Rescue services and tunnel operators must know what lies behind a collapse before they send people in. Holes in the rubble are often no wider than a hand's span. They need a worm-type survey robot: a slender jointed probe that enters from a box set down at the opening. It carries a zoom camera, lights and a combustible-gas detector.

The buyer is a rescue-equipment integrator. It adds the operator's computer and supply for each service, and repairs damaged probes at the scene. The yearly need is five robots. The maker is a small special-machinery firm with machining, sheet metal, welding, printing and electronics benches. Suppliers for castings, mouldings, extrusions, gears, heat treatment and plating are within reach.

| Need | Target or limit |
|---|---|
| Round hole to pass | 110 mm |
| Reach from the box's front | at least 1.3 m |
| Powered advance | at least 0.8 m, at 80 mm/s |
| Thrust, level dry floor, not anchored | at least 200 N |
| Steering | up, down and sideways, 50° a bend, 20°/s |
| Extra load at the tip | 0.2 kg |
| Raised level, straight ahead, with that load | front 0.8 m continuously; front 1.0 m for 15 s |
| Box without probe | 400 × 750 mm, 620 mm high |
| Complete mass | at most 65 kg |
| Buyer's supply | 36 V DC, 20 A, with switchable contactor |
| Probe's electrics | IP65 |
| Emergency stop | ISO 13850, independent of software |
| Running nips in the box | closed to a 12 mm finger |
| Power lost | raised parts sink, not drop; probe can be dragged out |
| Field repair | damaged section changed in 30 minutes, sealed parts left shut |
| Works cost | at most €60,000 |

## Design

**1. What the rubble asks of a joint**

The 110 mm hole sets a body of 98 mm over its covers. I estimate 2.6 kg for a powered link, 0.9 kg for a short coupling link and 2.0 kg for the head. With 0.2 kg at the tip, holding the front 0.89 m level takes about 32 N·m. Holding 1.2 m takes (2.6 × 1.305 + 0.9 × 0.87 + 2.0 × 1.04 + 0.2 × 1.205) × 9.81 = 64 N·m. A 250 N push on a body bowed 150 mm off line adds a case of 38 N·m. I ask for 48 N·m rated and 67 N·m for 20 s.

**2. Push from outside**

A self-driving body needs belts around it. Two 42 mm joint motors side by side already fill a 96 mm shell, so at the 110 mm limit only 7 mm a side remains. The box therefore pushes, and the body only steers.

**3. Yaw and pitch in turn**

Four powered links have 230 mm between their yaw and pitch axes; short links of 90 mm join them. Head and tail are 335 mm each. Every axis swings ±60°. One drive design serves all eight joints, which also serves the cost aim.

**4. A lengthwise motor turns a crosswise hinge**

A 91 mm motor laid across a 98 mm body leaves 3.5 mm a side for bearings and fork. It must lie lengthwise and turn the corner through gears. A worm gear could lock, and a dead probe must be dragged out, so I use bevels.

- The bought 216:1 gearmotor gives 15 N·m at 14 rpm. Spurs of 17 and 20 teeth and bevels of 10 and 30 give 15 × 20/17 × 3 = 53 N·m, about 48 after losses, at a rated 23°/s.
- At 67 N·m the bevel teeth carry 67/0.028 = 2.4 kN. I estimate 4.5 kN on the pinion's front needle bearing, rated 13.4 kN static.
- The gears are case-hardened 16MnCr5. Straight bevel teeth can be milled in the maker's own shop; spiral ones would add a gear supplier's set-up for only forty pairs a year.
- Only 21 of the wheel's 30 gaps are cut. The rest never mesh, and stay smooth for the cables.
- Two flanged 15 × 28 × 7 bearings carry each pivot. A magnet on the bevel wheel gives the joint's absolute angle.

**5. Sinking, not dropping**

A brake would hold a raised link, but also a trapped one. Instead, relays short the motor windings when power or the enable line goes.

**6. Dry links, open hinges**

Bellows would tear on rubble. The hinges stay open, with a grease-packed guard over the bevel mesh. Each powered link is a closed 6061 tube with O-rings on both knuckles. Knuckles and forks are milled from 7075; forty of each a year do not carry casting tools.

**7. One trunk past eight hinges**

Eight motors at their limit draw 8 × 1.8 = 14.4 A, so the trunk has 1.5 mm² cores, 16 A pins and a 15 A fuse. It is one 6.5 mm cable at head and tail. Between links, where it passes two hinges in 90 mm, it is three 3 mm leads, which bend tighter. Sealed plugs are reached through each knuckle's window. Driver boards carry two channels, and the same board serves the feeder.

**8. Belts that bridge the gaps**

A pinch roller would fall into every open hinge. Belts with 300 mm between pulley centres bridge them. Two opposed belts would let the body slip sideways, so three stand at 120°. One lower track lies end for end, so that the motors miss each other within the width.

Each 3 N·m motor pulls 3/0.02865 = 105 N. Three give 314 N, about 250 N after drag, at up to 114 mm/s. Two springs of about 7 N/mm, squeezed from 104 to 72.5 mm, press the upper track down with about 450 N. At a friction of 0.8 one belt could pass 360 N.

**9. A box that outweighs its worm**

Fully out and held level, the body would tip the box about soles under its front sill with about 103 N·m, though its last pitch joint would give way first. A feeder of about 39 kg, centred 0.29 m behind them, restores 111 N·m. That settles the 600 mm length and the welded 304 frame of 30 × 3 mm tube. Aluminium tube of that section would save 9 kg and lose 26 N·m, so the box would tip. Even in steel the 8 N·m to spare are too few, so two outriggers of the same tube carry the front soles 80 mm further forward, either side of the body, which restores 39 × 9.81 × 0.37 = 142 N·m. Outriggers and front panel add 0.7 kg, which these sums leave out. The frame stays steel even so, as a 30 kg feeder would hold only 0.6 × 30 × 9.81 = 177 N of the 200 N thrust. At a friction of 0.6, holding the motors' 400 N peak by weight alone would take 400/(0.6 × 9.81) = 68 kg, over the mass limit, so the rear panel has a slot for a strap round the sill.

**10. Hands at the mouth**

A printed guard hoods the tracks' front ends, and a tunnel covers the body behind them. Both leave 4 mm round the body. The open hinges still pass there, so a safety edge rings each mouth, in series with the stop button in the enable line.

Past the guard an arm could still reach the rear nips, so a sheet panel closes the box's front. It stands 5 mm behind the crest of the safety edge, so that a hand meets the rubber first, and has key holes for tightening the belts.

Over the last 0.60 − 0.34 = 0.26 m of the advance the tail leaves the tunnel, and a hand could reach the same nips from behind. A printed follower, a tube of 96 mm screwed to the tail cap, fills the tunnel to the end of the feed. The belts just clear it. The 40 mm gap before it shows the rear switch where the tail ends.

**11. The head**

Camera, pump and gas sensor hang under one shelf. The acrylic window is held from behind, and a steel filter cup takes knocks for the gas intake.

**Making**

- Turned and milled: knuckles, forks, end plates; both seats of a pivot in one pass. Bulkheads are milled only.
- Gears: cut, hardened, ground; bevel pairs lapped together and kept as pairs.
- Laser-cut 5052: panels, shelf, cradle, brackets. Bends are few and simple.
- Printed PA12: covers, guards, sensor housings, clips, the follower. No moulds at these numbers.
- Frame: sawn, drilled in jigs, welded.
- Bought: motors, bearings, belts, pulleys, camera, lamps, gas sensor, pump, connectors, seals, safety edges.

**Assembly and service**

1. Build each knuckle with pinion, guard, wheel and sensor, then its bulkhead and motor.
2. With the tube already between the two drives, plug both to the board on the rear one; push them home, screw, wind on the tape.
3. Close head and tail and bolt a fork to each; plug the tether into the tail and screw the follower on over it; bolt the other forks in pairs with their trunk between them.
4. Join links by pivot, cap and screw; push the plugs home; fit the covers.
5. Weld the frame; fit tracks, guard and panels; thread the body in and plug the tether into the box.

To change a link, take off the fork covers, unplug the trunk and draw the pivots.

**Check**

- Hole: met, 98 mm.
- Reach: met, 1.52 m, or 1.44 m from the outriggers' ends.
- Advance: met, 0.97 m at 100 mm/s. The body never goes fully in: 0.55 m stays in front and about 0.7 m, or 1 m with the follower, then stands out behind, so it is lifted out for transport.
- Thrust: 250 N rated. The soles hold 0.6 × 39 × 9.81 = 230 N; friction to be tested. Slopes, or the 400 N peak, need a strap through the rear slot.
- Steering: met, ±60° at 23°/s, at the seven axes that leave the box's front. The eighth stops 5 mm inside the mouth and does not get its full swing there.
- Tip load and lift: front 0.8 m takes 32 N·m of the rated 48, while the body behind it lies on the ground. Holding it continuously isn't shown: the windings' heat at standstill in a closed, taped tube has to be worked out and tested, as from 110 °C the relay may short the motor. Front 1.0 m to be tested: 64 N·m is within 5 % of the 67 N·m peak, on estimated masses. The body tips the box with at most 103 against 142 N·m, on level ground; the slope this allows has to be worked out. Held up and swung aside as far as it goes, the whole front would load the box's side with (2.6 × 0.96 + 0.9 × 0.51 + 2.0 × 0.92 + 0.2 × 1.09) × 9.81 = 49 N·m against 39 × 9.81 × 0.166 = 64 N·m, too near for a slope or a sudden stop. The drives read every angle and motor current and refuse that pose by both, as a front resting on rubble can have the same angles. With any yaw axis more than 10° off straight, the last pitch joint before the box carries no more than 32 N·m; while it carries more, no yaw axis passes 10°. This limit is to be tested.
- Box: met, about 346 × 730 mm with the outriggers, 550 mm high with the track raised.
- Mass: met. The pieces add up to about 57 kg of the 65 kg allowed, to be weighed. My budget of 50 kg is missed and must be corrected.
- Supply: met, 17.4 A for the motors and 0.5 A auxiliary.
- IP65: to be tested.
- Stop: hard-wired; to be tested to the standard. The yellow background it asks for behind the red button isn't in the model yet.
- Nips: closed at front and back, with gaps up to about 10 mm and a 12 mm strap slot that has a saddle 56 mm behind it, except where an open hinge or the gap before the follower passes; there the safety edge must stop the feed. That part stays open: the feed's run-on after a touch has to be worked out against the edge's give, then tried at full speed.
- Power loss: to be tested; there is no brake. How fast a raised link sinks, and what pull drags the probe out against shorted motors, must be calculated first.
- Repair time: to be tested.
- Cost: not costed. The repeated drive, bought motors, milled bevels and printed parts serve it. Parts and shop hours must be added up against the €60,000 before release.
- Gas cut-off: missed. The robot has no explosion protection, so a gas alarm means power off. The alarm must itself cut motor and auxiliary supply, well below the gas's explosive limit. The enable line leaves the auxiliary supply on, so a circuit that cuts both has to be worked out; whether the sensor answers soon enough at 100 mm/s is to be tested.

**Sparks in gas**

The gas cut-off is not yet in the model that follows. No robot goes out to a rescue service without it.

design.py (build123d, millimetres) builds the pieces and their assembly, and ends with product, the parts list, where each made piece names the folder of its shop programs. Its other words: bodies: what moves as one, the first standing still; joins: how the copies of a body hold; joints: a tree, each at 0 in the pose drawn; stops: copies that meet at the end of a range; couples: gears, screws, belts and cables; springs: their two ends; cables: drawn only; order: each copy with the way it comes from, and how far; show: about six seconds of the product at work; yearly: how many are made in a year; spec: the ratings, loads, sizes and flows of such a product; drives: what moves each axis; tools: tool points with their payload; tolerances: datums, sizes and fits that matter, by piece. Part 1 of 4:

FILE: design.py
"""Worm-type disaster survey robot: a head, four two-axis modules and a tail, pushed out of a box by three crawler tracks."""

import math

from build123d import *


# Body
BODY_D = 98  # over the black covers
CORE_D = 96  # bare metal
FORK_D = 94  # under its covers
TAPE_W, TAPE_STEP = 38, 0.2  # the sleeves are wound of tape, half lapped; the laps are rings
COVER_SINK = 0.15  # of the black screws in the covers
LONG, SHORT = 230, 90  # between the axes of a long link and of a short one
END_LINK = 335  # from the last axis to the face of the head; the tail is alike
SWING = 60  # each way from straight; fork and knuckle meet 4.5 degrees later
BEND = {1: 4, 2: 0, 3: -10, 4: -15.7, 5: 6, 6: 15.6, 7: 0, 8: 0}  # of each fork on its knuckle, counted from the head
AXIS_Z = 135  # body axis in the feeder
J7_X = -105  # seventh axis, before the feeder's mouth
LEAD_IN = 0.5
EDGE_BREAK = 0.3  # on the cut edges of the feeder's panels and plates
FIT, TUBE_FIT = 0.04, 0.12  # play of a spigot, and of one in a thin tube
PITCH = {2: 0.4, 3: 0.5, 4: 0.7, 5: 0.8, 6: 1, 8: 1.25, 10: 1.5, 12: 1.5}
CLEAR = {2: 2.2, 3: 3.4, 4: 4.5, 5: 5.5, 6: 6.6, 10: 11}

# Knuckle: the joint's axis is z, and x runs into the long link
NOSE_R = 33
TONGUE, WINDOW = 49, 34  # over and between the cheeks
SIDE_X, COLLAR_X, SHOULDER_X = 11, 23, 40  # where side wall, collar and black sleeve begin
BLEND = 3  # at the roots of tongue and ears
POCKET_W, POCKET_R, POCKET_X = 89, 9, 34.5  # gear pocket behind the window
TUBE_BORE, SPIGOT_X = 90, 60
MOUTH_D, MOUTH_L, MOUTH_RAMP = 91, 9.5, 1.5  # a tube is wider over its screw holes, so that the O-ring passes them
TUBE_SEAL, SEAL_GROOVE = (87, 1.5), (87.6, 12, 2)  # O-ring on each spigot; its groove's floor, place and width
RECESS_D, RECESS_X, RECESS_R = 84, 37.5, 5.5  # sealed room of the greased spur gears
HOLLOW_Z, HOLLOW_X = 19, 25  # hollows in the collar
BOSS_D, RIB_W = 26, 17  # round the pinion's front bearing and the motor's bush
LUG_R, LUG_D, LUG_ANGLE = 41, 7, 30  # screws and dowels of the bulkhead
DOWEL_D, DOWEL_L, DOWEL_GRIP = 3, 8, 0.02
DOWEL_SLOT, DOWEL_SLOT_DEPTH = 3.04, 5  # the bulkhead's second dowel only clocks it
RING_ANGLES = [22.5 + 45 * k for k in range(-4, 4)]  # countersunk M3 round each end of a tube, set with thread sealant under the tape
RING_INSET, RING_SINK = 6, 0.15
TRUNK_AT, LEAD_AT = (25, 4), (15, 13.5)  # y and z of the trunk's socket and of the sensor lead's gland
TRUNK_HOLE, TRUNK_BARREL, TRUNK_NUT = 12.2, (12, 7), (14, 2.5)  # M12 x 1 panel socket: diameter and length; its nut's flats and height
TRUNK_FLANGE, TRUNK_BACK = (18, 2.5), (11, 7)  # inside the link: diameter and length
TRUNK_NOSE, TRUNK_LATCH, TRUNK_PLUG = (9, 2), (9.8, 3.5, 4.7), (13, 26.5)  # bore and its depth behind the wall; latch groove; the plug's diameter and end
PLUG_TAIL, PLUG_ROW = 11, (-3.5, 0, 3.5)  # the plug's moulded end; between two modules three leads leave it in a row along the joint's axis
FACE_CORD, FACE_GROOVE = 1.5, (2, 1.2)  # O-ring under a socket's flange; its groove's width and depth
LEAD_GLAND = (6, 8, 13)  # thread, flats and height
SENSOR_SCREWS, SENSOR_HOLE, SENSOR_COUNTERBORE = ((-6.5, 27.5), (6, 27.5)), 2.4, (5, 2.5)
GUARD_W, GUARD_Z, GUARD_T, HOOD_R, HOOD_X = 66, -5.8, 1.2, 14.2, 20  # over the bevel mesh; the hood is packed with waterproof gear grease
GUARD_SCREWS, GUARD_TAB = ((-21, 0), (37.5, 0)), (6.8, 3)  # y and z; width and thickness; set with thread sealant
GUARD_NOTCH, GUARD_STRIP = 17.2, 10  # round the socket's nut; the deck's strip to the outer screw

# Fork: on the same axes as its knuckle, with its base toward -x
BASE_X, EAR_R, EAR_GAP, EAR_ROOT = 36, 20, 54, (33, 40)
COVER_BLEND = 8
COVER_SCREW_X, COVER_ANGLES = -39, (50, 130)
EAR_RIM, TRAY_R, TRAY_X, TRAY_Z = 2, 5.5, 13, 30.5  # hollow in each ear
SEAT_Z, EAR_BORE = 33, 18  # under the pivot's head and cap
EAR_PLAY = 0.1  # head and cap stand so far off the ears, so that the screw clamps only the inner stack
FACE_PCD, FACE_ANGLES, FACE_DOWEL, FACE_DOWEL_D = 76, (-30, 0, 30, 150, 180, 210), 45, 4  # the module face
FACE_COUNTERBORE = (8, 4.4)
FACE_HOLLOW, FACE_HOLLOW_ANGLES = (11, 10.5), (75, 105, 255, 285)  # they lighten the ears' roots
CENTRING_D, CENTRING_DEPTH, CENTRING_BORE = 60, 3, 55
FORK_RELIEF_D, FORK_RELIEF, FORK_BORE = 58, 7, 52  # way of the trunk cable

# Pivot and bevel pair: the cones' apex is the joint's centre
PIVOT_D, PIVOT_PLAY, PIVOT_NOSE = 15, 0.01, 12
PIVOT_BORES = ((10, -19), (7, 12))  # diameter and end
PIVOT_HEX, PIVOT_CORNERS, HEX_RUN_OUT, HEX_PLAY = 13, 14.6, 1.5, 0.03  # it carries the wheel's torque
HEX_Z = -4.5  # above, the wheel's hub stays soft and has the hexagon; below, its ground bore centres it on the pivot
PIVOT_HEAD_D, PIVOT_HEAD, PIVOT_FLATS, FLATS_PLAY = 29, 5, 20, 0.04
FLATS_BAND = 0.012  # plus or minus on each flat of the pivot, of the wheel's hexagon and of the fork's slot
PIVOT_END, PIVOT_THREAD = SEAT_Z - 0.5, 12
CAP_D, CAP_T = 23, 2.5
PIVOT_BEARING, FLANGE = (15, 28, 7), (30.8, 1.5)  # F6902
BEARING_Z = TONGUE / 2 + FLANGE[1]
BEARING_FLOAT = 0.1  # the lower spacer is faced to leave this under the lower bearing's flange
BEVEL_MODULE, WHEEL_TEETH, PINION_TEETH, BEVEL_FACE = 2.25, 30, 10, 12
WHEEL_GAPS = 21  # the wheel's side toward the fork never meshes, and is left smooth for the trunk
ADDENDUM, SHIFT, ROOT_ROOM = 0.85, 0.2, 0.25  # in modules
PRESSURE, BACKLASH = 25, 0.2
CONE = BEVEL_MODULE * math.hypot(WHEEL_TEETH, PINION_TEETH) / 2
FIRST_GAP = -180 * (WHEEL_GAPS - 1) / WHEEL_TEETH
HUB_D, HUB_Z = 20, 12.5  # the hub runs so far each way
WHEEL_BACK, WEB_Z, DISH_R, BACK_R = -16, (-13.5, -10.5), 22.5, (20, 29)
WEB_HOLES, WEB_HOLE_D, WEB_PCD = 6, 9, 34
QUENCH_R = 0.5  # in the corners of hardened pieces
SPACER_D, SPACER_PLAY, MAGNET, MAGNET_Z = 18, 0.1, (19, 24, 8), 7.5

# Pinion shaft, spur pair and motor, measured from the joint's axis
PINION_X, PINION_COLLAR_D = DISH_R, 21
FRONT_BEARING, REAR_BEARING = (12, 16, 10, 28), (10, 14, 10, 24)  # HN1210 and HN1010, 13.4 and 11.1 kN static: bore, outside, width, needles
NEEDLE_D, CUP_WALL, CUP_GRIP = 1.5, 0.5, 0.02  # their seats are R6
SHAFT_SEAL_L = 3  # G 12 x 16 x 3, before the front bearing
FRONT_BEARING_X = POCKET_X + SHAFT_SEAL_L
THRUST_WASHER = (14.1, 20, 1.5)  # behind the spur wheel, on the rear bearing's cup
HEX, HEX_CORNERS, HEX_R = 10.5, 11.8, 0.8  # in both spur gears
MOTOR_HEX_PLAY = 0.12  # of the motor's shaft in its pinion
CLIP_GROOVE, CLIP_SLOT = {10: 9.6, 15: 14.3}, 1.1  # DIN 471
SPUR_MODULE, SPUR_TEETH, MOTOR_TEETH, SPUR_PRESSURE, SPUR_BACKLASH = 1.25, 20, 17, 25, 0.06
SPUR_X = FRONT_BEARING_X + FRONT_BEARING[2]
GEAR_X = SPUR_X + 0.2  # end play of the spur gears
SPUR_L = SPIGOT_X - THRUST_WASHER[2] - GEAR_X
CLIP_RECESS = (17.5, 1.5)  # in the spur wheel
CLIP_X = GEAR_X + SPUR_L - CLIP_RECESS[1]
MOTOR_BUSH, MOTOR_BUSH_FLANGE, MOTOR_BUSH_SEAT = (10, 12, 7), (18, 1), 8.5  # it carries the end of the motor's shaft
MOTOR_OFFSET = SPUR_MODULE * (SPUR_TEETH + MOTOR_TEETH) / 2
FENCE_T, FENCE_GAP, FENCE_PLAY, FENCE_KEY = 1, 0.65, 0.15, 3  # round the spur gears: wall, room over the tips, play on boss and rib, depth beside the rib
BULKHEAD_T, BULKHEAD_W, BULKHEAD_D = 9, 48, 89
BULKHEAD_WINDOW, BULKHEAD_WINDOW_U = (25, 24, 5.5), -23.5
BULKHEAD_WAIST, BULKHEAD_NOTCHES = 17, ((1, -7, 30), (-1, -30, 30))  # half its width there; side, from and to
MOTOR_X = SPIGOT_X + BULKHEAD_T
REAR_BEARING_X = MOTOR_X - REAR_BEARING[2] - 0.2
MOTOR_STACK = ((42, 70), (42, 21))  # three-stage gearbox and flat brushless motor: diameter and length
MOTOR_PILOT, MOTOR_PCD, MOTOR_SHAFT, MOTOR_COUNTERBORE = 20, 32, 10, (6, 3.2)

# Link tube and boards
TUBE_STOCK, TUBE_RELIEF, TUBE_SEAT, TUBE_RAMP, TUBE_REACH = 89, 93, 15, 2, 85  # bore as bought, and behind the seats
BOARD_T, BOARD_HOLE = 1.6, 3.2
DRIVER_L, DRIVER_W, DRIVER_R = 88, 60, 2
DRIVER_TAB, DRIVER_HOLE_U = (10.5, 22), (13, 25)  # on the rear bulkhead: length and width; its screws
CLIP_AT, BOARD_CLIP, CLIP_MOUTH, CLIP_POST = (-18, 0), (10, 1.5), 37, (7, 9)  # on the rear motor: width and wall; its post's width and height
DRIVER_HOLES = [*[((LONG - SPIGOT_X - MOTOR_X) / 2, u) for u in DRIVER_HOLE_U], CLIP_AT]
TRUNK_SOCKET, ANGLE_SOCKET, MOTOR_SOCKET = (-DRIVER_L / 2, 16.5), (-DRIVER_L / 2, -3.5), (27, 19.4)  # mouths of one channel; each looks to the nearer end
PEG_D, PEG_BACK, TRUNK_PEGS, MOTOR_PEGS = 3, 4.6, 13.7, 7.7  # Micro-Fit 3.0 sockets of 14 and 10 ways
PLUG_OUT = 7  # a mated plug stands so far before the mouth
SENSOR_X, SENSOR_Y, SENSOR_Z, SENSOR_T = (-8, 14), (13.6, 23.6), 14.8, 1
SENSOR_PLAY, SENSOR_LEDGE, SENSOR_FLOOR, SENSOR_TAIL = 0.2, 0.7, 12.2, 2.8  # the board's pocket, and the room for the lead's end
HOUSING_T, HOUSING_D, HOUSING_BOSS, MAGNET_GAP = 1, 30, 6, 0.4  # the housing's top covers the upper bearing's seat
TRUNK_D, CORES_D, TETHER_D, LOOM_D, MOTOR_LEAD_D, CAMERA_LEAD_D, LEAD_D, WIRE_D, HOSE_D = 6.5, 5, 9, 3, 3.5, 3, 2.5, 1.2, 4

# Head and tail: x across, y up, z back from the face
END_L = END_LINK - SHORT / 2
LID_FLANGE, LID_T, LID_L = 2, 13, 18  # end plate, face plate and tail cap
FOLLOWER_L, FOLLOWER_GAP, FOLLOWER_WALL, FOLLOWER_FLOOR = 300, 40, 2, 3  # it fills the tunnel behind the tail; the optical switch sees the gap before it
FOLLOWER_BORE, FOLLOWER_PCD, FOLLOWER_POST = 26, 37, 8  # it slips over the tether's plug; its posts stand too deep for the switch
POT_D, POT_DEPTH, POT_WALL, POT_FLOOR, POT_CHAMFER = 55, 54, 2, 8, 3  # in the end plate, for the trunk's slack
RING_THREAD, FACE_THREAD = 5, 8.5  # depths of blind threads
GLAND_D, GLAND_H, GLAND_AT, EXHAUST_AT = 12, 22, (-10, -15), (8, 0)
LENS_AT, LENS_D = (0, -10), 42
LENS_FLANGE, LENS_SEAL, LENS_CORD = (50, 3), (46, 1.2), 1.5
LENS_SCREW_R, LENS_SCREW_ANGLES, LENS_RING_D, LENS_RING_T = 29, (45, 135, 230, 310), 54, 2
LAMP_R, LAMP_ANGLES, LAMP_D, LAMP_BEZEL = 36, (55, 125, 215, 325), 8, (10, 3)
LAMP_WASHER = (LAMP_D + 0.1, 11, 0.5)
INTAKE_AT, FILTER = (30, 8), (16, 6)
FILTER_STEM, FILTER_BORE, FILTER_DISC, FILTER_RECESS = (8, 7), 3, (10, 2), 2  # the disc lies so far behind the steel rim
SHELF_Y, SHELF_T, SHELF_W, SHELF_Z = 17, 2, 56, (24, 222)
SHELF_TAB_W, SHELF_TAB_Y, SHELF_SCREWS = 26, 37, ((-7, 31), (7, 31))
SHELF_SLOT = (124, 28, 10)  # for the camera's lead: middle, length, width
FOOT_D, FOOT_L, FOOT_Z = 8, 61, 145  # under the shelf; in a knock it lands on the tube
CAMERA, CAMERA_Z = (50, 52, 86), 24
CAMERA_SCREWS = [(x, z) for x in (-15, 15) for z in (40, 95)]
GAS_CELL, GAS_CELL_X, PUMP, PUMP_X, GAS_Z = (24, 22, 40), 15, (24, 32, 40), -15, 160
GAS_SCREWS = [(x, GAS_Z + z) for x in (GAS_CELL_X, PUMP_X) for z in (14, 30)]
HEAD_BOARD, HEAD_BOARD_Z, HEAD_BOARD_HOLES = (54, 66), 183, (44, 40)
LAMP_SOCKETS, SIDE_SOCKET = (12.5, -12.5, -21.5, 21.5), 3  # on the head board's front and side edges
STANDOFF_D, STANDOFF_L = 4.2, 8  # self-clinching, M3
BARB_L, PORT_L, PORT_Y = 10, 7, 8

# Feeder: the mouth is at x = 0
BOX_W, BOX_H = 340, 420
BOX_L = 600  # the tunnel lies behind the tracks, and the box outweighs the body held level
TUBE, TUBE_WALL, TUBE_R = 30, 3, 4
SOLE_L, SOLE_T = 100, 5  # rubber under each end of the rear sill, and under each outrigger
OUTRIGGER = 80  # before the front sill, so that the body held level does not tip the box
FRAME_H, FRAME_MID, FLOOR_Z = BOX_H - SOLE_T, (BOX_H + SOLE_T) / 2, SOLE_T + TUBE
PANEL_T, PANEL_INSET, PANEL_SCREW_INSET = 1.5, 18, 23.5
FRONT_X, FRONT_Z, FRONT_MOUTH = (4, 20), (38, 367), 150  # the front panel stands back between the posts: edge of its lips and its face; its ends; its hole round the safety edge
FRONT_SCREW_X, HEAD_HOLE = 11, 10  # in the lips; over the heads of two of the nip guard's screws
POST_SCREWS, REAR_POST_SCREWS, LONG_SCREWS = (-150, 0, 150), (-135, 135), (-130, 130)
FLOOR_BARS, CRADLE_SCREW_Y = (105, 365), 20
TOP_PLATE, TOP_BOLTS = (BOX_L - 10, 220, 15), (-95, -30, 30, 95)
NUT_BAR = (260, 24, 20, 5)
BRIDGE, BRIDGE_GAP, PILLAR_D, PILLAR_GRID = (276, 40, 15), 37, 14, (250, 22)
ROD_D, ROD_PITCH, ROD_THREAD, ROD_TOP, ROD_PLAY = 12, 130, 10, 545, 0.1
ROD_FOOT = (17, 4, 14)  # on the hanger, inside the spring: diameter, height of its rim and of its cone
BUSH_D, BUSH_H = 34, 30
NUT_D, NUT_H = 28, 5  # on oiled rods, turned both at once
BUSH_SEAT, BUSH_SPIGOT = 16, 23
PRESS_TRAVEL = (-1.5, 5)  # of the upper track
FEED_TRAVEL = (-120, 850)  # out and back
SPRING_D, SPRING_WIRE, SPRING_COILS, SPRING_FREE = 24, 3, 12, 104
HANGER, HANGER_Z = (348, 115, 12), 337
REAR_T, REAR_OPENING = 2, 112
TUNNEL_D, TUNNEL_WALL, TUNNEL_X = 110, 2, 418  # from the tracks to the rear panel; it leaves 4 mm round the body
SADDLES_X, SADDLE_W, SADDLE_Z, SADDLE_T = (440, 540), 80, 90, 4  # they carry the tunnel on the lower long bars
EDGE_D, EDGE_H, EDGE_LEAD, EDGE_HOLE = 140, 20, 63, 4  # safety edge round the mouths of tunnel and nip guard; its leads leave so far from the axis
STRAP_SLOT, KEY_HOLE = (60, 12), 8  # for a lashing strap round the rear sill, and for the key to the reversed track's draw screws
REAR_BOARDS, STOP_AT, SOCKETS_AT = ((-62, 260), (62, 287)), (0, 338), ((-105, 342), (105, 342))  # y and z
STOP_HOLE, SOCKET_HOLE, SOCKET_D, SOCKET_BACK, PLUG_L = 22.3, 20.2, 20, 22, 46  # for a 22 mm button and M20 x 1 sockets
FUSE_AT, FUSE_D, FUSE_HOLE, FUSE_BACK = (55, 342), 12, 12.3, 35  # M12 x 1 holder of the tether's fuse

# Tracks: x along the body, y out from its axis, z across the belt
TRACK_ANGLES, REVERSED_TRACK = (90, 210, 330), 210  # one lies end for end, so that the motors miss each other
BELT_PITCH, BELT_W, PULLEY_TEETH = 10, 50, 18  # T10
BELT_BACK, BELT_LAND, BELT_TOOTH = 4, 1, ((1.74, 2.5), (2.65, 0))
SQUEEZE = 0.15  # of the belt's rubber back on the body
IDLER_X, TRACK_L = 80, 300
PULLEY_R = PULLEY_TEETH * BELT_PITCH / (2 * math.pi)
PULLEY_Y = BODY_D / 2 + BELT_BACK + PULLEY_R - SQUEEZE
PULLEY_L, PULLEY_FLANGE, IDLER_CORE = 58, (60, 2.5), (16, 60.8)
CHEEK_T, CHEEK_GAP, CHEEK_X, CHEEK_Y = 8, 61, (62, 410), (57, 117)
CHEEK_SCREWS, TENSION_SLOT = (110, 230, 350), 18  # two draw screws pull the idler's axle along these slots
TIE_AT = (68, 258 - AXIS_Z)  # a bar between the upper cheeks, clear of the belt wherever the idler stands
DRUM_AT, DRUM_D, DRUM_BORE, DRUM_PCD = (92, 290 - AXIS_Z), 56, 40, 48  # a round spacer that stiffens the upper cheeks
ROLLERS, ROLLER_D, ROLLER_L, AXLE_D = (155, 230, 305), 36, CHEEK_GAP - 0.6, 10
ROLLER_Y = PULLEY_Y - PULLEY_R + BELT_LAND + BELT_TOOTH[0][1] + ROLLER_D / 2
SHAFT_HEAD, SHAFT_KEY, SHAFT_SET = (19, 11.5), (5, 25, 3), 7  # head; key width, length, depth; set screw
BELL_D, BELL_L, BELL_BORE, BELL_FLOOR, BELL_PCD = 56, 17, 35, 4, 47
FEED_STACK = ((36, 39.5), (35.8, 57), (32, 14))
FEED_PILOT, FEED_PCD, FEED_SHAFT, FEED_FLAT, FEED_SHAFT_L = 22, 28, 8, 7, 20
CRADLE_T, CRADLE_R, WING_END = 5, 5, 45
EYES_X, EYE_ANGLE, EYE_D, EYE_HOLE, EYE_Z, EYE_FLATS = (120, 340), 30, 12, 12.3, (-10, 25), 17  # two optical switches look at the body from between the tracks
BRACKET_W, BRACKET_T, BRACKET_Y, BRACKET_FOOT, BRACKET_SCREWS = 22, 2, 80, 18, ((-5.5, 11), (5.5, 11))  # on an upper cheek
NIP_X, NIP_WALL, NIP_GAP = (35, 100), 3, 1  # the nip guard lies back in the open mouth: its face and end, its wall, and its room to cradle and bell
NIP_LAP, NIP_PLAY = 4, (2, 0.3, 0.3)  # its hoods lap the cheeks: the lower two place it, and the upper track moves in its own
NIP_THROAT_D, NIP_RIM = 120, (2, 1.5, 0.3)  # width, height and play of the rim round its safety edge
NIP_SCREW_Y, NIP_HOLE, NIP_BOSS = 110, 4.8, (10, 18, CHEEK_X[0] - NIP_X[0])  # four M4 into the ends of the lower cheeks
TRACK_MID = IDLER_X + TRACK_L / 2
TOP_Z = BOX_H + PANEL_T
BRIDGE_Z = TOP_Z + TOP_PLATE[2] + BRIDGE_GAP
ROD_Z = HANGER_Z + HANGER[2]


UP, DOWN = (Align.CENTER, Align.CENTER, Align.MIN), (Align.CENTER, Align.CENTER, Align.MAX)
ABOUT_X = Plane(origin=(0, 0, 0), x_dir=(0, 1, 0), z_dir=(0, 0, -1))  # for sections that are turned about x
DIAGONAL = Plane(origin=(0, 0, 0), x_dir=(0, 1, -1), z_dir=(1, 0, 0))  # of a knuckle: x toward its motor, y toward the driver board


def polar(r, angle, about=(0, 0)):
    return about[0] + r * math.cos(math.radians(angle)), about[1] + r * math.sin(math.radians(angle))


def circle_of(pcd, count=4, start=45):
    return [polar(pcd / 2, start + k * 360 / count) for k in range(count)]


def grid(a, b):
    return [(x * a / 2, y * b / 2) for x in (-1, 1) for y in (-1, 1)]


def facing(at, way):
    """The mouth of a hole, or the seat of a screw, whose z looks along way."""
    return Location(Plane(origin=at, z_dir=way))


def radial(z, r, angles=RING_ANGLES):
    return [facing((*polar(r, a), z), (*polar(1, a), 0)) for a in angles]


def ring_holes(length, r):
    """At both ends of a tube."""
    return radial(RING_INSET, r) + radial(length - RING_INSET, r)


def spigot(shoulder, end):
    """Corners (r, z) of what goes into a tube: the step for the screws, then the O-ring's groove."""
    step, r, (floor, at, width) = (MOUTH_D - TUBE_FIT) / 2, (TUBE_BORE - TUBE_FIT) / 2, SEAL_GROOVE
    corners = [(step, 0), (step, MOUTH_L - 2 * LEAD_IN), (r, MOUTH_L - LEAD_IN), (r, at), (floor / 2, at), (floor / 2, at + width), (r, at + width)]
    return [(q, shoulder + z) for q, z in corners] + [(r, end, LEAD_IN)]


def chamfered(corners):
    """Corners (r, z) of a turned section; a third number breaks that corner."""
    points = []
    for k, (r, z, *edge) in enumerate(corners):
        for other in (corners[k - 1], corners[(k + 1) % len(corners)]) if edge else ():
            share = edge[0] / math.dist((r, z), other[:2])
            points.append((r + (other[0] - r) * share, z + (other[1] - z) * share))
        if not edge:
            points.append((r, z))
    return points


def section(corners, plane=Plane.XZ):
    with BuildSketch(plane) as sketch:
        Polygon(*chamfered(corners), align=None)
    return sketch.sketch


def ring_section(bore, outside, z0, z1, edge=0.3):
    return [(bore / 2, z0, edge), (outside / 2, z0, edge), (outside / 2, z1, edge), (bore / 2, z1, edge)]


def drilled(d, depth):
    Cylinder(d / 2, depth, align=DOWN, mode=Mode.SUBTRACT)


def tapped(size, depth):
    drilled(size, depth)
    drilled(size - PITCH[size], depth + 3 * PITCH[size])


def lead_in(d, size=LEAD_IN):
    Cone(d / 2, d / 2 + size, size, align=DOWN, mode=Mode.SUBTRACT)


def sink_d(sink):
    """The mouth of a countersink for an ISO 10642 M3 whose head lies so far under the surface."""
    return 2.24 * 3 + 2 * sink


def countersunk(at, sink):
    with Locations(at):
        drilled(CLEAR[3], 5)
        with Locations(Pos(0, 0, 0.5) * Rot(0, 0, 30)):
            Cone(1, sink_d(sink) / 2 + 0.5, sink_d(sink) / 2 - 0.5, align=DOWN, mode=Mode.SUBTRACT)


# Knuckle and fork

LUG_SCREWS = [polar(LUG_R, a + b) for a in (0, 180) for b in (-LUG_ANGLE, LUG_ANGLE)]
LUG_DOWELS = [(LUG_R, 0), (-LUG_R, 0)]
MOTOR_AT = polar(MOTOR_OFFSET, -45)  # y and z


def knuckle_section():
    room, seat = LUG_R - LUG_D / 2 - 1, (FRONT_BEARING[1] - CUP_GRIP) / 2
    return [(0, -NOSE_R), (CORE_D / 2, -NOSE_R), (CORE_D / 2, SHOULDER_X, 0.3), *spigot(SHOULDER_X, SPIGOT_X), (room, SPIGOT_X), (room, SPUR_X), (seat, SPUR_X, LEAD_IN),
            (seat, POCKET_X - 1), (0, POCKET_X - 1)]


def tongue_plan():
    """Its flanks lie parallel to the fork's base at full swing."""
    start = polar(NOSE_R, 180 - SWING)
    end = polar(CORE_D, 90 - SWING, start)
    with BuildSketch() as plan:
        with BuildLine():
            ThreePointArc(start, (-NOSE_R, 0), (start[0], -start[1]))
            Polyline(start, end, (end[0], -end[1]), (start[0], -start[1]))
        make_face()
    return plan.sketch


def pocket_plan():
    with BuildSketch() as plan:
        RectangleRounded(POCKET_W, WINDOW, POCKET_R)
    return plan.sketch


def recess_plan():
    """Seen from the link, on the knuckle's y and z."""
    with BuildSketch() as plan:
        Circle(RECESS_D / 2)
        with Locations(Rot(0, 0, -45)):
            with Locations(*LUG_SCREWS, *LUG_DOWELS):
                Circle(LUG_D / 2, mode=Mode.SUBTRACT)
        fillet([v for v in plan.vertices() if any(3 < math.dist(polar(LUG_R, math.degrees(math.atan2(y, x)) - 45), (v.X, v.Y)) < 4 for x, y in LUG_SCREWS + LUG_DOWELS)], RECESS_R)
    return plan.sketch


def floor_plan(side=0):
    """The recess beside boss and rib; with side, its upper or lower hollow."""
    with BuildSketch() as plan:
        add(recess_plan())
        Circle(BOSS_D / 2, mode=Mode.SUBTRACT)
        Rectangle(CORE_D, RIB_W, rotation=-45, align=(Align.MIN, Align.CENTER), mode=Mode.SUBTRACT)
        if side:
            with Locations((min(side, 0) * MOTOR_OFFSET, side * (HOLLOW_Z + CORE_D / 2))):
                Rectangle(CORE_D, CORE_D, mode=Mode.INTERSECT)
        offset(amount=0.2 - RECESS_R)
        offset(amount=RECESS_R - 0.2)
    return plan.sketch


def make_knuckle():
    with BuildPart() as knuckle:
        revolve(section(knuckle_section(), ABOUT_X), Axis.X)
        extrude(tongue_plan(), amount=CORE_D, both=True, mode=Mode.INTERSECT)
        with BuildSketch(Plane.XZ) as flats:
            with Locations((COLLAR_X - CORE_D / 2, TONGUE / 2 + CORE_D / 2), (COLLAR_X - CORE_D / 2, -TONGUE / 2 - CORE_D / 2)):
                RectangleRounded(CORE_D, CORE_D, BLEND)
            with Locations((SIDE_X - CORE_D / 2, 0)):
                Rectangle(CORE_D, WINDOW)
        extrude(flats.sketch, amount=CORE_D, both=True, mode=Mode.SUBTRACT)
        extrude(Plane.YZ * pocket_plan(), amount=POCKET_X, mode=Mode.SUBTRACT)
        for x, plan in ((SPUR_X, recess_plan()), (RECESS_X, floor_plan()), (HOLLOW_X, floor_plan(1)), (HOLLOW_X, floor_plan(-1))):
            extrude(Plane.YZ.offset(x) * plan, amount=SPIGOT_X - x, dir=(1, 0, 0), mode=Mode.SUBTRACT)
        with Locations(facing((SPUR_X, *MOTOR_AT), (1, 0, 0))):
            drilled(MOTOR_BUSH[1], MOTOR_BUSH_SEAT)
            drilled(MOTOR_BUSH_FLANGE[0] + 1, MOTOR_BUSH_FLANGE[1])
            with Locations((0, 0, -MOTOR_BUSH_FLANGE[1])):
                lead_in(MOTOR_BUSH[1], MOTOR_BUSH_FLANGE[1])
        with Locations(facing((0, 0, TONGUE / 2), (0, 0, 1)), facing((0, 0, -TONGUE / 2), (0, 0, -1))):
            drilled(PIVOT_BEARING[1], TONGUE / 2)
            lead_in(PIVOT_BEARING[1])
        with Locations(*[(x, y, TONGUE / 2) for x, y in SENSOR_SCREWS]):
            drilled(*SENSOR_COUNTERBORE)
            drilled(SENSOR_HOLE, TONGUE / 2)
        for d, places in ((TRUNK_HOLE, [TRUNK_AT]), (LEAD_GLAND[0], [LEAD_AT]), (3, GUARD_SCREWS)):
            with Locations(*[facing((RECESS_X, *at), (1, 0, 0)) for at in places]):
                drilled(d, RECESS_X - POCKET_X)
        with Locations(DIAGONAL.offset(SPIGOT_X)):
            with Locations(*LUG_SCREWS):
                tapped(3, 8)
            with Locations(*LUG_DOWELS):
                drilled(DOWEL_D - DOWEL_GRIP, DOWEL_L / 2 + 2)
        with Locations(Plane.YZ):
            with Locations(*radial(SHOULDER_X + RING_INSET, MOUTH_D / 2)):
                drilled(3, 7)
    return knuckle.part


def make_gear_guard():
    """It keeps fingers, stones and cables out of the bevel mesh."""
    (left, _), (right, _) = GUARD_SCREWS
    with BuildPart() as guard:
        with BuildSketch(Plane.YZ.offset(HOOD_X)):
            Circle(HOOD_R + GUARD_T)
        extrude(amount=POCKET_X - HOOD_X)
        with BuildSketch(Plane.YZ.offset(POCKET_X)):
            with Locations(((left + right) / 2, 0)):
                SlotCenterToCenter(right - left, GUARD_TAB[0])
                Rectangle(right - left + GUARD_TAB[0], -GUARD_Z, align=(Align.CENTER, Align.MAX))
            with Locations(TRUNK_AT):
                Rectangle(GUARD_NOTCH, WINDOW, mode=Mode.SUBTRACT)
        extrude(amount=-GUARD_TAB[1])
        split(bisect_by=Plane.XY.offset(GUARD_Z))
        with BuildSketch(Plane.XY.offset(GUARD_Z)) as deck:
            Rectangle(POCKET_X, GUARD_W, align=(Align.MIN, Align.CENTER))
            with Locations((POCKET_X, 0)):
                Rectangle(GUARD_STRIP, right + GUARD_TAB[0] / 2, align=(Align.MAX, Align.MIN))
            Circle(HUB_D / 2 + 1.5, mode=Mode.SUBTRACT)
            fillet([v for v in deck.vertices() if v.X < POCKET_X - 1], 3)
        extrude(amount=GUARD_T)
        with BuildSketch(Plane.YZ.offset(HOOD_X + GUARD_T)):
            Circle(HOOD_R)
        extrude(amount=POCKET_X, mode=Mode.SUBTRACT)
        with Locations(*[facing((POCKET_X, *at), (1, 0, 0)) for at in GUARD_SCREWS]):
            drilled(CLEAR[3], GUARD_TAB[1])
    return guard.part


SENSOR_LEAD = (sum(SENSOR_Y) / 2, LEAD_AT[1])  # y and z


def sensor_pocket_plan(inset=0):
    with BuildSketch() as plan:
        with Locations(((sum(SENSOR_X) + SENSOR_TAIL) / 2, sum(SENSOR_Y) / 2)):
            Rectangle(SENSOR_X[1] - SENSOR_X[0] + SENSOR_TAIL + 2 * (SENSOR_PLAY - inset), SENSOR_Y[1] - SENSOR_Y[0] + 2 * (SENSOR_PLAY - inset))
    return plan.sketch


def make_sensor_housing():
    """Under the upper cheek, it shuts the magnet in; the angle board is potted in its pocket."""
    top, r, lip = WINDOW / 2, MAGNET[1] / 2 + MAGNET_GAP, MAGNET_Z - MAGNET_GAP
    rim, (x, y) = SENSOR_PLAY + HOUSING_T, SENSOR_SCREWS[0]
    left, right, near, far = x - HOUSING_BOSS / 2, SENSOR_X[1] + SENSOR_TAIL + rim, SENSOR_Y[0] - rim, y + HOUSING_BOSS / 2
    with BuildPart() as housing:
        with BuildSketch(Plane.XY.offset(top)):
            Circle(HOUSING_D / 2)
            with Locations((left, near)):
                RectangleRounded(right - left, far - near, HOUSING_T, align=(Align.MIN, Align.MIN))
            Rectangle(-2 * left, sum(SENSOR_Y) / 2, align=(Align.CENTER, Align.MIN))
        extrude(amount=SENSOR_FLOOR - HOUSING_T - top)
        with Locations((0, 0, top)):
            Cylinder(r + HOUSING_T, top - lip + HOUSING_T, align=DOWN)
            drilled(2 * r, top - lip)
            drilled(HUB_D + 2 * MAGNET_GAP, top)
            lead_in(2 * r, 0.3)
            with Locations(*SENSOR_SCREWS):
                drilled(1.7, top)
        for floor, inset in ((SENSOR_Z - SENSOR_T, 0), (SENSOR_FLOOR, SENSOR_LEDGE)):
            extrude(Pos(0, 0, floor) * sensor_pocket_plan(inset), amount=top, mode=Mode.SUBTRACT)
        with Locations(facing((right, *SENSOR_LEAD), (1, 0, 0))):
            drilled(LEAD_D, SENSOR_TAIL)
    return housing.part


def make_potting():
    """The resin fills the whole pocket; what lies under the board, round its parts and the lead, is not drawn"""
    with BuildPart() as resin:
        extrude(Pos(0, 0, SENSOR_Z) * sensor_pocket_plan(), amount=WINDOW / 2 - SENSOR_Z - SENSOR_PLAY)
    return resin.part


def fork_section():
    face = -SHORT / 2
    return [(0, face + FORK_RELIEF + 3), (FORK_BORE / 2, face + FORK_RELIEF + 3), (FORK_BORE / 2, face + FORK_RELIEF, LEAD_IN), (FORK_RELIEF_D / 2, face + FORK_RELIEF),
            (FORK_RELIEF_D / 2, face + CENTRING_DEPTH), (CENTRING_D / 2, face + CENTRING_DEPTH), (CENTRING_D / 2, face, LEAD_IN), (FORK_D / 2, face, 0.3), (FORK_D / 2, EAR_R), (0, EAR_R)]


def ear_edge(r=EAR_R):
    """The point where an ear's edge leaves a tip of radius r, and the direction in which it runs back."""
    normal = math.degrees(math.atan2(EAR_ROOT[1], -EAR_ROOT[0]) - math.acos(EAR_R / math.hypot(*EAR_ROOT)))
    return polar(r, normal), normal + 90


def ear_plan(r=EAR_R, back=BASE_X):
    (x, y), way = ear_edge(r)
    wide = y + (-back - x) * math.tan(math.radians(way))
    with BuildSketch() as plan:
        with BuildLine():
            ThreePointArc((x, y), (r, 0), (x, -y))
            Polyline((x, y), (-back, wide), (-back, -wide), (x, -y))
        make_face()
    return plan.sketch


def fork_plan():
    with BuildSketch() as plan:
        add(ear_plan())
        with Locations((-BASE_X, 0)):
            Rectangle(SHORT, 2 * BODY_D, align=(Align.MAX, Align.CENTER))
    return plan.sketch


def tray_plan(deep=False):
    with BuildSketch() as plan:
        add(ear_plan(EAR_R - EAR_RIM, EAR_ROOT[0]))
        if deep:
            with Locations((-TRAY_X, 0)):
                Rectangle(CORE_D, CORE_D, align=(Align.MIN, Align.CENTER), mode=Mode.SUBTRACT)
        fillet([v for v in plan.vertices() if v.X < 0], TRAY_R)
    return plan.sketch


def head_slot_plan():
    with BuildSketch() as plan:
        with Locations((PIVOT_HEAD_D / 2 + 2.5, 0)):
            RectangleRounded(PIVOT_HEAD_D + 10, PIVOT_FLATS, TRAY_R, align=(Align.MAX, Align.CENTER))
    return plan.sketch


def cover_holes(r, turn=0):
    return [Plane.YZ.location * at for at in radial(COVER_SCREW_X, r, [a + turn for a in COVER_ANGLES])]


def make_fork():
    with BuildPart() as fork:
        revolve(section(fork_section(), ABOUT_X), Axis.X)
        extrude(fork_plan(), amount=CORE_D, both=True, mode=Mode.INTERSECT)
        with BuildSketch(Plane.XZ):
            with Locations((-BASE_X, 0)):
                RectangleRounded(CORE_D, EAR_GAP, BLEND, align=(Align.MIN, Align.CENTER))
        extrude(amount=CORE_D, both=True, mode=Mode.SUBTRACT)
        for side, level in ((1, SEAT_Z), (-1, SEAT_Z + PIVOT_HEAD)):
            extrude(Pos(0, 0, side * level) * tray_plan(), amount=CORE_D, dir=(0, 0, side), mode=Mode.SUBTRACT)
            extrude(Pos(0, 0, side * TRAY_Z) * tray_plan(deep=True), amount=CORE_D, dir=(0, 0, side), mode=Mode.SUBTRACT)
        extrude(Pos(0, 0, -SEAT_Z) * head_slot_plan(), amount=CORE_D, dir=(0, 0, -1), mode=Mode.SUBTRACT)
        with Locations(*[facing((0, 0, s * SEAT_Z), (0, 0, s)) for s in (-1, 1)]):
            drilled(EAR_BORE, SEAT_Z)
            lead_in(EAR_BORE)
        with Locations(*[facing((-BASE_X, *polar(FACE_PCD / 2, a)), (1, 0, 0)) for a in FACE_ANGLES]):
            drilled(*FACE_COUNTERBORE)
            drilled(CLEAR[4], SHORT / 2)
        with Locations(*[facing((-SHORT / 2, *polar(FACE_PCD / 2, a + 90)), (-1, 0, 0)) for a in FACE_ANGLES]):
            drilled(4, SHORT / 2 - EAR_ROOT[0])
        with Locations(facing((-SHORT / 2, *polar(FACE_PCD / 2, FACE_DOWEL)), (-1, 0, 0))):
            drilled(FACE_DOWEL_D - DOWEL_GRIP, DOWEL_L / 2 + 2)
        with Locations(*[facing((-SHORT / 2, *polar(FACE_PCD / 2, a)), (-1, 0, 0)) for a in FACE_HOLLOW_ANGLES]):
            drilled(*FACE_HOLLOW)
        with Locations(*cover_holes(FORK_D / 2), *cover_holes(FORK_D / 2, 180)):
            tapped(3, RING_THREAD)
    return fork.part


def make_fork_cover():
    with BuildPart() as cover:
        with BuildSketch(Plane.YZ.offset(-SHORT / 2)):
            Circle(BODY_D / 2)
            Circle(FORK_D / 2, mode=Mode.SUBTRACT)
        extrude(amount=SHORT / 2 + EAR_R + 1)
        split(bisect_by=Plane.XY.offset(0.05))
        extrude(fork_plan(), amount=BODY_D, both=True, mode=Mode.INTERSECT)
        with BuildSketch(Plane.XZ):
            with Locations((-BASE_X, 0)):
                RectangleRounded(CORE_D, EAR_GAP, COVER_BLEND, align=(Align.MIN, Align.CENTER))
        extrude(amount=BODY_D, both=True, mode=Mode.SUBTRACT)
        for at in cover_holes(BODY_D / 2):
            countersunk(at, COVER_SINK)
    return cover.part


def lower_spacer_section():
    """It stands in a recess in the wheel's back."""
    return ring_section(PIVOT_D + SPACER_PLAY, SPACER_D, PIVOT_BEARING[2] - BEARING_Z - BEARING_FLOAT, -HUB_Z)


def upper_spacer_section():
    """It stands in the magnet and in the upper bearing, and so centres the wheel before the pivot goes in."""
    bore, r, seat, shoulder, top = PIVOT_NOSE / 2, (MAGNET[0] - SPACER_PLAY) / 2, (PIVOT_D - PIVOT_PLAY) / 2, BEARING_Z - PIVOT_BEARING[2], BEARING_Z - 0.5
    return [(bore, HUB_Z, 0.3), (r, HUB_Z, 0.3), (r, shoulder, 0.3), (seat, shoulder), (seat, top, 0.3), (bore, top, 0.3)]


def make_lower_spacer():
    with BuildPart() as spacer:
        revolve(section(lower_spacer_section()), Axis.Z)
    return spacer.part


def make_upper_spacer():
    with BuildPart() as spacer:
        revolve(section(upper_spacer_section()), Axis.Z)
    return spacer.part


def centring_section():
    return ring_section(CENTRING_BORE, CENTRING_D - FIT, 0.1 - CENTRING_DEPTH, CENTRING_DEPTH - 0.1, LEAD_IN)


def make_centring_ring():
    with BuildPart() as ring:
        revolve(section(centring_section()), Axis.Z)
    return ring.part


def pivot_section():
    """Its shoulder reaches through the lower ear to the bearing's inner ring."""
    collar, r, pilot, nose = (EAR_BORE - 2 * PIVOT_PLAY) / 2, (PIVOT_D - PIVOT_PLAY) / 2, (PIVOT_D - FIT) / 2, (PIVOT_NOSE - FIT) / 2
    head, shoulder, neck = -SEAT_Z - EAR_PLAY, -BEARING_Z - BEARING_FLOAT, HEX_Z - HEX_RUN_OUT
    return [(0, head - PIVOT_HEAD), (PIVOT_HEAD_D / 2, head - PIVOT_HEAD, LEAD_IN), (PIVOT_HEAD_D / 2, head, LEAD_IN), (collar, head), (collar, shoulder, 0.3), (r, shoulder), (r, WEB_Z[0] - 1),
            (pilot, WEB_Z[0]), (pilot, neck - 1), (PIVOT_CORNERS / 2, neck), (PIVOT_CORNERS / 2, HUB_Z - 2), (nose, HUB_Z - 0.5), (nose, PIVOT_END, 1), (0, PIVOT_END)]


def make_pivot():
    with BuildPart() as pivot:
        revolve(section(pivot_section()), Axis.Z)
        Box(2 * PIVOT_HEAD_D, PIVOT_FLATS - FLATS_PLAY, 2 * CORE_D, mode=Mode.INTERSECT)
        hex_flats(PIVOT_HEX - HEX_PLAY, HEX_Z - HEX_RUN_OUT, HUB_Z)
        with Locations((0, 0, PIVOT_END)):
            tapped(6, PIVOT_THREAD)
        for d, end in PIVOT_BORES:
            with Locations((0, 0, end)):
                drilled(d, CORE_D)
    return pivot.part


def pivot_cap_section():
    """It reaches through the upper ear to the bearing's inner ring."""
    r, flange = (EAR_BORE - 2 * PIVOT_PLAY) / 2, SEAT_Z + EAR_PLAY
    return [(PIVOT_NOSE / 2, BEARING_Z, 0.3), (r, BEARING_Z, 0.3), (r, flange), (CAP_D / 2, flange, 0.3), (CAP_D / 2, flange + CAP_T, 0.3), (CLEAR[6] / 2, flange + CAP_T),
            (CLEAR[6] / 2, flange), (PIVOT_NOSE / 2, flange)]


def make_pivot_cap():
    with BuildPart() as cap:
        revolve(section(pivot_cap_section()), Axis.Z)
    return cap.part


# Gears


def pitch_angle(teeth):
    return math.atan2(teeth, WHEEL_TEETH + PINION_TEETH - teeth)


def shift_of(teeth):
    return SHIFT if teeth == PINION_TEETH else -SHIFT


def on_cone(teeth, along, up):
    """Radius and distance from the apex of a point that lies so far along the pitch cone, and so far above it."""
    d = pitch_angle(teeth)
    return along * math.sin(d) + up * math.cos(d), along * math.cos(d) - up * math.sin(d)

def bevel_flank(teeth, count=6):
    """One flank of the gap on +x, from root to over the tip: rays from the apex, on a spherical involute."""
    d, shift = pitch_angle(teeth), shift_of(teeth)
    base = math.asin(math.sin(d) * math.cos(math.radians(PRESSURE)))
    involute = lambda g: math.acos(math.cos(g) / math.cos(base)) / math.sin(base) - math.acos(math.tan(base) / math.tan(g)) if g > base else 0
    thick = math.pi / 2 + 2 * shift * math.tan(math.radians(PRESSURE)) - BACKLASH / 2 / BEVEL_MODULE
    cone_at = lambda modules: d + math.atan(modules * BEVEL_MODULE / CONE)
    low, high = max(cone_at(shift - ADDENDUM), base), cone_at(shift + ADDENDUM + 0.1)
    cones = [low + (high - low) * (k / (count - 1)) ** 1.5 for k in range(count)]
    turns = [(math.pi - thick) / teeth - involute(d) + involute(g) for g in cones]
    root = cone_at(shift - ADDENDUM - ROOT_ROOM)
    cones, turns = [root, *cones], [math.asin(math.sin(turns[0]) * math.sin(low) / math.sin(root)), *turns]
    return [Vector(math.sin(g) * math.cos(t), math.sin(g) * math.sin(t), math.cos(g)) for g, t in zip(cones, turns)]


def bevel_gap(teeth):
    """The room between two teeth, about +z."""
    middle = Vector(math.sin(pitch_angle(teeth)), 0, math.cos(pitch_angle(teeth)))
    with BuildPart() as gap:
        for along in (CONE - BEVEL_FACE - 1.5, CONE + 1):
            plane = Plane(origin=middle * along, x_dir=(0, 1, 0), z_dir=middle)
            right = [tuple(plane.to_local_coords(ray * (along / ray.dot(middle))))[:2] for ray in bevel_flank(teeth)]
            left = [(-x, y) for x, y in right]
            over = right[-1][1] + math.copysign(1, right[-1][1] - right[0][1]) * along / CONE
            with BuildSketch(plane):
                with BuildLine():
                    Polyline(left[1], left[0], right[0], right[1])
                    Spline(*right[1:])
                    Polyline(right[-1], (right[-1][0], over), (left[-1][0], over), left[-1])
                    Spline(*left[1:])
                make_face()
        loft(ruled=True)
    return gap.part


def bevel_wheel_section():
    tip_r, tip_z = on_cone(WHEEL_TEETH, CONE, (ADDENDUM - SHIFT) * BEVEL_MODULE)
    back_r = tip_r + (WHEEL_BACK + tip_z) / math.tan(pitch_angle(WHEEL_TEETH))
    crest, recess, seat = -tip_z * DISH_R / tip_r, (SPACER_D + SPACER_PLAY) / 2, (MAGNET[0] - SPACER_PLAY) / 2
    return [(PIVOT_HEX / 2, HEX_Z + 1), (PIVOT_D / 2, HEX_Z), (PIVOT_D / 2, -HUB_Z, 0.3), (recess, -HUB_Z), (recess, WEB_Z[0]), (BACK_R[0], WEB_Z[0]), (BACK_R[1], WHEEL_BACK), (back_r, WHEEL_BACK),
            (tip_r, -tip_z), (DISH_R, crest), (HUB_D / 2, crest), (HUB_D / 2, MAGNET_Z), (seat, MAGNET_Z), (seat, HUB_Z, 0.3), (PIVOT_HEX / 2, HUB_Z, LEAD_IN)]


def make_bevel_wheel():
    gap = bevel_gap(WHEEL_TEETH).rotate(Axis.X, 180)
    with BuildPart() as wheel:
        revolve(section(bevel_wheel_section()), Axis.Z)
        with BuildSketch(Plane.XZ):
            with Locations((HUB_D / 2, WEB_Z[1])):
                RectangleRounded(DISH_R - HUB_D / 2, HUB_D, QUENCH_R, align=(Align.MIN, Align.MIN))
        revolve(axis=Axis.Z, mode=Mode.SUBTRACT)
        with PolarLocations(0, WHEEL_GAPS, FIRST_GAP, 360 * WHEEL_GAPS / WHEEL_TEETH):
            add(gap, mode=Mode.SUBTRACT)
        with Locations(*circle_of(WEB_PCD, WEB_HOLES, 0)):
            drilled(WEB_HOLE_D, -WHEEL_BACK)
        extrude(socket_plan(PIVOT_HEX), amount=HUB_Z, both=True, mode=Mode.SUBTRACT)
    return wheel.part


def pinion_heel():
    tip_r, tip_z = on_cone(PINION_TEETH, CONE, (ADDENDUM + SHIFT) * BEVEL_MODULE)
    return tip_z + (tip_r - PINION_COLLAR_D / 2) * math.tan(pitch_angle(PINION_TEETH))


def bevel_pinion_section():
    """The needles and the seal run on its two ground journals."""
    tip_r, tip_z = on_cone(PINION_TEETH, CONE, (ADDENDUM + SHIFT) * BEVEL_MODULE)
    front, rear, groove, end = FRONT_BEARING[0] / 2, REAR_BEARING[0] / 2, CLIP_GROOVE[10] / 2, MOTOR_X - 0.5
    return [(0, PINION_X), (tip_r * PINION_X / tip_z, PINION_X), (tip_r, tip_z), (PINION_COLLAR_D / 2, pinion_heel()), (front, pinion_heel()), (front, GEAR_X),
            (HEX_CORNERS / 2, GEAR_X), (HEX_CORNERS / 2, CLIP_X, LEAD_IN), (groove, CLIP_X), (groove, CLIP_X + CLIP_SLOT), (rear, CLIP_X + CLIP_SLOT), (rear, end, LEAD_IN), (0, end)]


def hexagon(flats):
    with BuildSketch() as plan:
        RegularPolygon(flats / 2, 6, major_radius=False)
    return plan.sketch


def socket_plan(flats):
    with BuildSketch() as plan:
        add(hexagon(flats))
        fillet(plan.vertices(), HEX_R)
    return plan.sketch


def hex_flats(flats, start, end):
    """Cuts a hexagon on a shaft along z."""
    with BuildSketch(Plane.XY.offset(start)) as waste:
        Circle(flats)
        add(hexagon(flats), mode=Mode.SUBTRACT)
    extrude(waste.sketch, amount=end - start, mode=Mode.SUBTRACT)


def make_bevel_pinion():
    gap = bevel_gap(PINION_TEETH)
    with BuildPart() as pinion:
        revolve(section(bevel_pinion_section()), Axis.Z)
        with PolarLocations(0, PINION_TEETH, start_angle=180 / PINION_TEETH):
            add(gap, mode=Mode.SUBTRACT)
        with BuildSketch(Plane.XZ):
            with Locations(((FRONT_BEARING[0] - QUENCH_R) / 2, pinion_heel())):
                SlotOverall(4, 2 * QUENCH_R, align=(Align.MIN, Align.MIN))
        revolve(axis=Axis.Z, mode=Mode.SUBTRACT)
        hex_flats(HEX - FIT, GEAR_X, CLIP_X)
    return pinion.part


def spur_gaps(teeth):
    """The gaps of an involute gear that has a tooth on +x."""
    r = SPUR_MODULE * teeth / 2
    base, root, tip = r * math.cos(math.radians(SPUR_PRESSURE)), r - 1.25 * SPUR_MODULE, r + 1.15 * SPUR_MODULE
    involute = lambda q: math.tan(a := math.acos(min(base / q, 1))) - a
    turn = lambda q: math.degrees((math.pi * SPUR_MODULE / 2 + SPUR_BACKLASH) / (2 * r) - involute(r) + involute(q))
    right = [polar(q, turn(q)) for q in (base + (tip - base) * (k / 4) ** 1.5 for k in range(5))]
    left = [(x, -y) for x, y in right]
    with BuildSketch() as gap:
        with BuildLine():
            Spline(*right)
            Line(right[-1], left[-1])
            Spline(*left)
            ThreePointArc(left[0], (root, 0), right[0])
        make_face()
    with BuildSketch() as gaps:
        with PolarLocations(0, teeth, start_angle=180 / teeth):
            add(gap.sketch)
    return gaps.sketch


def spur_section(teeth):
    """The wheel has a recess for its circlip."""
    r, (d, depth) = SPUR_MODULE * (teeth / 2 + 1), CLIP_RECESS
    back = [(d / 2, SPUR_L), (d / 2, SPUR_L - depth), (HEX / 2, SPUR_L - depth)] if teeth == SPUR_TEETH else [(HEX / 2, SPUR_L)]
    return [(HEX / 2, 0), (r, 0, 0.3), (r, SPUR_L, 0.3), *back]


def make_spur_gear(teeth):
    with BuildPart() as gear:
        revolve(section(spur_section(teeth)), Axis.Z)
        extrude(spur_gaps(teeth), amount=SPUR_L, dir=(0, 0, 1), mode=Mode.SUBTRACT)
        extrude(socket_plan(HEX), amount=SPUR_L, mode=Mode.SUBTRACT)
    return gear.part


def make_spur_wheel():
    return make_spur_gear(SPUR_TEETH)


def make_motor_pinion():
    return make_spur_gear(MOTOR_TEETH)


def make_spur_fence():
    """It keeps the grease at the spur gears and the slack of the wires out of them. It stands round the boss and astride the rib, under the bulkhead."""
    gears = [(at, SPUR_MODULE * (teeth / 2 + 1) + FENCE_GAP) for at, teeth in ((0, SPUR_TEETH), (MOTOR_OFFSET, MOTOR_TEETH))]
    with BuildPart() as fence:
        with BuildSketch(Plane.XY.offset(SPUR_X - FENCE_KEY)):
            for wall, mode in ((FENCE_T, Mode.ADD), (0, Mode.SUBTRACT)):
                for at, r in gears:
                    with Locations((at, 0)):
                        Circle(r + wall, mode=mode)
        extrude(amount=SPIGOT_X - FENCE_PLAY - SPUR_X + FENCE_KEY)
        with Locations((0, 0, SPUR_X)):
            Box(CORE_D, RIB_W + 2 * FENCE_PLAY, FENCE_KEY, align=(Align.MIN, Align.CENTER, Align.MAX), mode=Mode.SUBTRACT)
            with Locations((MOTOR_OFFSET, 0)):
                Box(CORE_D, CORE_D, FENCE_KEY, align=(Align.MIN, Align.CENTER, Align.MAX), mode=Mode.SUBTRACT)
        with BuildSketch(Plane.XY.offset(RECESS_X)):
            Circle(gears[0][1] + FENCE_T)
            Circle(BOSS_D / 2 + FENCE_PLAY, mode=Mode.SUBTRACT)
            with Locations((BOSS_D / 4, 0)):
                Rectangle(CORE_D, CORE_D, align=(Align.MIN, Align.CENTER), mode=Mode.SUBTRACT)
        extrude(amount=SPUR_X - RECESS_X - FENCE_GAP)
    return fence.part


# Long link

MOTOR_SCREWS = [(MOTOR_OFFSET + x, y) for x, y in circle_of(MOTOR_PCD)]
LINK_L = LONG - 2 * SHOULDER_X


def bulkhead_plan():
    with BuildSketch() as plan:
        Circle(BULKHEAD_D / 2)
        Rectangle(CORE_D, BULKHEAD_W, mode=Mode.INTERSECT)
        fillet(plan.vertices(), 2)
        for side, start, end in BULKHEAD_NOTCHES:
            with Locations(((start + end) / 2, side * (BULKHEAD_WAIST + BULKHEAD_W / 2))):
                RectangleRounded(end - start, BULKHEAD_W, BULKHEAD_WINDOW[2], mode=Mode.SUBTRACT)
    return plan.sketch


def bulkhead_window_plan():
    with BuildSketch() as plan:
        with Locations((BULKHEAD_WINDOW_U, 0)):
            RectangleRounded(*BULKHEAD_WINDOW)
    return plan.sketch


def dowel_slot_plan():
    """Open to the rim, and in line with the other dowel."""
    with BuildSketch() as plan:
        with Locations((-BULKHEAD_D / 2, 0)):
            SlotCenterToCenter(BULKHEAD_D - 2 * LUG_R + 1, DOWEL_SLOT)
    return plan.sketch


def make_bulkhead():
    """Its face z = 0 lies on the knuckle; the motor stands on the other."""
    with BuildPart() as bulkhead:
        extrude(bulkhead_plan(), amount=BULKHEAD_T)
        extrude(bulkhead_window_plan(), amount=BULKHEAD_T, mode=Mode.SUBTRACT)
        with Locations(facing((0, 0, 0), (0, 0, -1))):
            drilled(REAR_BEARING[1] - CUP_GRIP, BULKHEAD_T)
            lead_in(REAR_BEARING[1] - CUP_GRIP)
        with Locations((MOTOR_OFFSET, 0, BULKHEAD_T)):
            drilled(MOTOR_PILOT, BULKHEAD_T)
            lead_in(MOTOR_PILOT)
        with Locations(*[facing((x, y, 0), (0, 0, -1)) for x, y in MOTOR_SCREWS]):
            drilled(*MOTOR_COUNTERBORE)
        with Locations((0, 0, BULKHEAD_T)):
            with Locations(*MOTOR_SCREWS, *LUG_SCREWS):
                drilled(CLEAR[3], BULKHEAD_T)
            with Locations(LUG_DOWELS[0]):
                drilled(DOWEL_D, BULKHEAD_T)
        extrude(dowel_slot_plan(), amount=DOWEL_SLOT_DEPTH, mode=Mode.SUBTRACT)
        with Locations(*[facing((-u, BULKHEAD_W / 2, BULKHEAD_T / 2), (0, 1, 0)) for u in DRIVER_HOLE_U]):
            tapped(3, 6)
    return bulkhead.part


def tube_bore(length):
    """From one end: the mouth, the O-ring's seat, and the relief as far as a boring bar reaches."""
    bore = [(MOUTH_D / 2, 0, LEAD_IN), (MOUTH_D / 2, MOUTH_L), (TUBE_BORE / 2, MOUTH_L + MOUTH_RAMP), (TUBE_BORE / 2, TUBE_SEAT), (TUBE_RELIEF / 2, TUBE_SEAT + TUBE_RAMP)]
    return bore + ([(TUBE_RELIEF / 2, TUBE_REACH), (TUBE_STOCK / 2, TUBE_REACH + TUBE_RAMP)] if length > 2 * TUBE_REACH else [])


def tube_section(length):
    far = [(r, length - z, *edge) for r, z, *edge in tube_bore(length)]
    return [(CORE_D / 2, 0, 0.3), (CORE_D / 2, length, 0.3), *far, *tube_bore(length)[::-1]]


def make_tube(length):
    with BuildPart() as tube:
        revolve(section(tube_section(length)), Axis.Z)
        for at in ring_holes(length, CORE_D / 2):
            countersunk(at, RING_SINK)
    return tube.part


def make_link_tube():
    return make_tube(LINK_L)


def make_sleeve(length):
    """Adhesive tape, wound on the finished tube; each turn climbs on to the one before."""
    laps, r = round(2 * length / TAPE_W), BODY_D / 2
    edges = [k * length / laps for k in range(1, laps)]
    skin = [corner for z in edges for corner in ((r, z), (r - TAPE_STEP, z), (r, z + 10 * TAPE_STEP))]
    with BuildPart() as sleeve:
        revolve(section([(CORE_D / 2, 0), (r, 0), *skin, (r, length), (CORE_D / 2, length)]), Axis.Z)
    return sleeve.part


def make_board_clip():
    """It snaps on to the rear motor, whose axis is z, and carries the driver board's free end."""
    r, (width, wall) = MOTOR_STACK[0][0] / 2, BOARD_CLIP
    with BuildPart() as clip:
        with BuildSketch():
            Circle(r + wall)
            with Locations((-MOTOR_OFFSET, BULKHEAD_W / 2)):
                Rectangle(*CLIP_POST, align=(Align.CENTER, Align.MAX))
            with Locations((-MOTOR_OFFSET - CLIP_POST[0] / 2, BULKHEAD_W / 2 - CLIP_POST[1])):
                Rectangle(r, 2 * wall, align=(Align.MIN, Align.CENTER))
            Circle(r, mode=Mode.SUBTRACT)
            with Locations((math.sqrt(r ** 2 - CLIP_MOUTH ** 2 / 4), 0)):
                Rectangle(r, CORE_D, align=(Align.MIN, Align.CENTER), mode=Mode.SUBTRACT)
        extrude(amount=width / 2, both=True)
        with Locations(facing((-MOTOR_OFFSET, BULKHEAD_W / 2, 0), (0, 1, 0))):
            drilled(2.2, CLIP_POST[1])
    return clip.part


def driver_plan():
    """Two channels, each the other turned half round, and the tab for the screws."""
    with BuildSketch() as plan:
        Rectangle(DRIVER_L, DRIVER_W)
        with Locations((DRIVER_L / 2, DRIVER_W / 2)):
            Rectangle(*DRIVER_TAB, align=(Align.MIN, Align.MAX))
        fillet(plan.vertices(), DRIVER_R)
    return plan.sketch


def make_board(plan, thickness, holes=(), pegs=()):
    with BuildPart() as board:
        extrude(plan, amount=thickness)
        for d, places in ((BOARD_HOLE, holes), (PEG_D, pegs)):
            for x, y in places:
                with Locations((x, y, thickness)):
                    drilled(d, thickness)
    return board.part
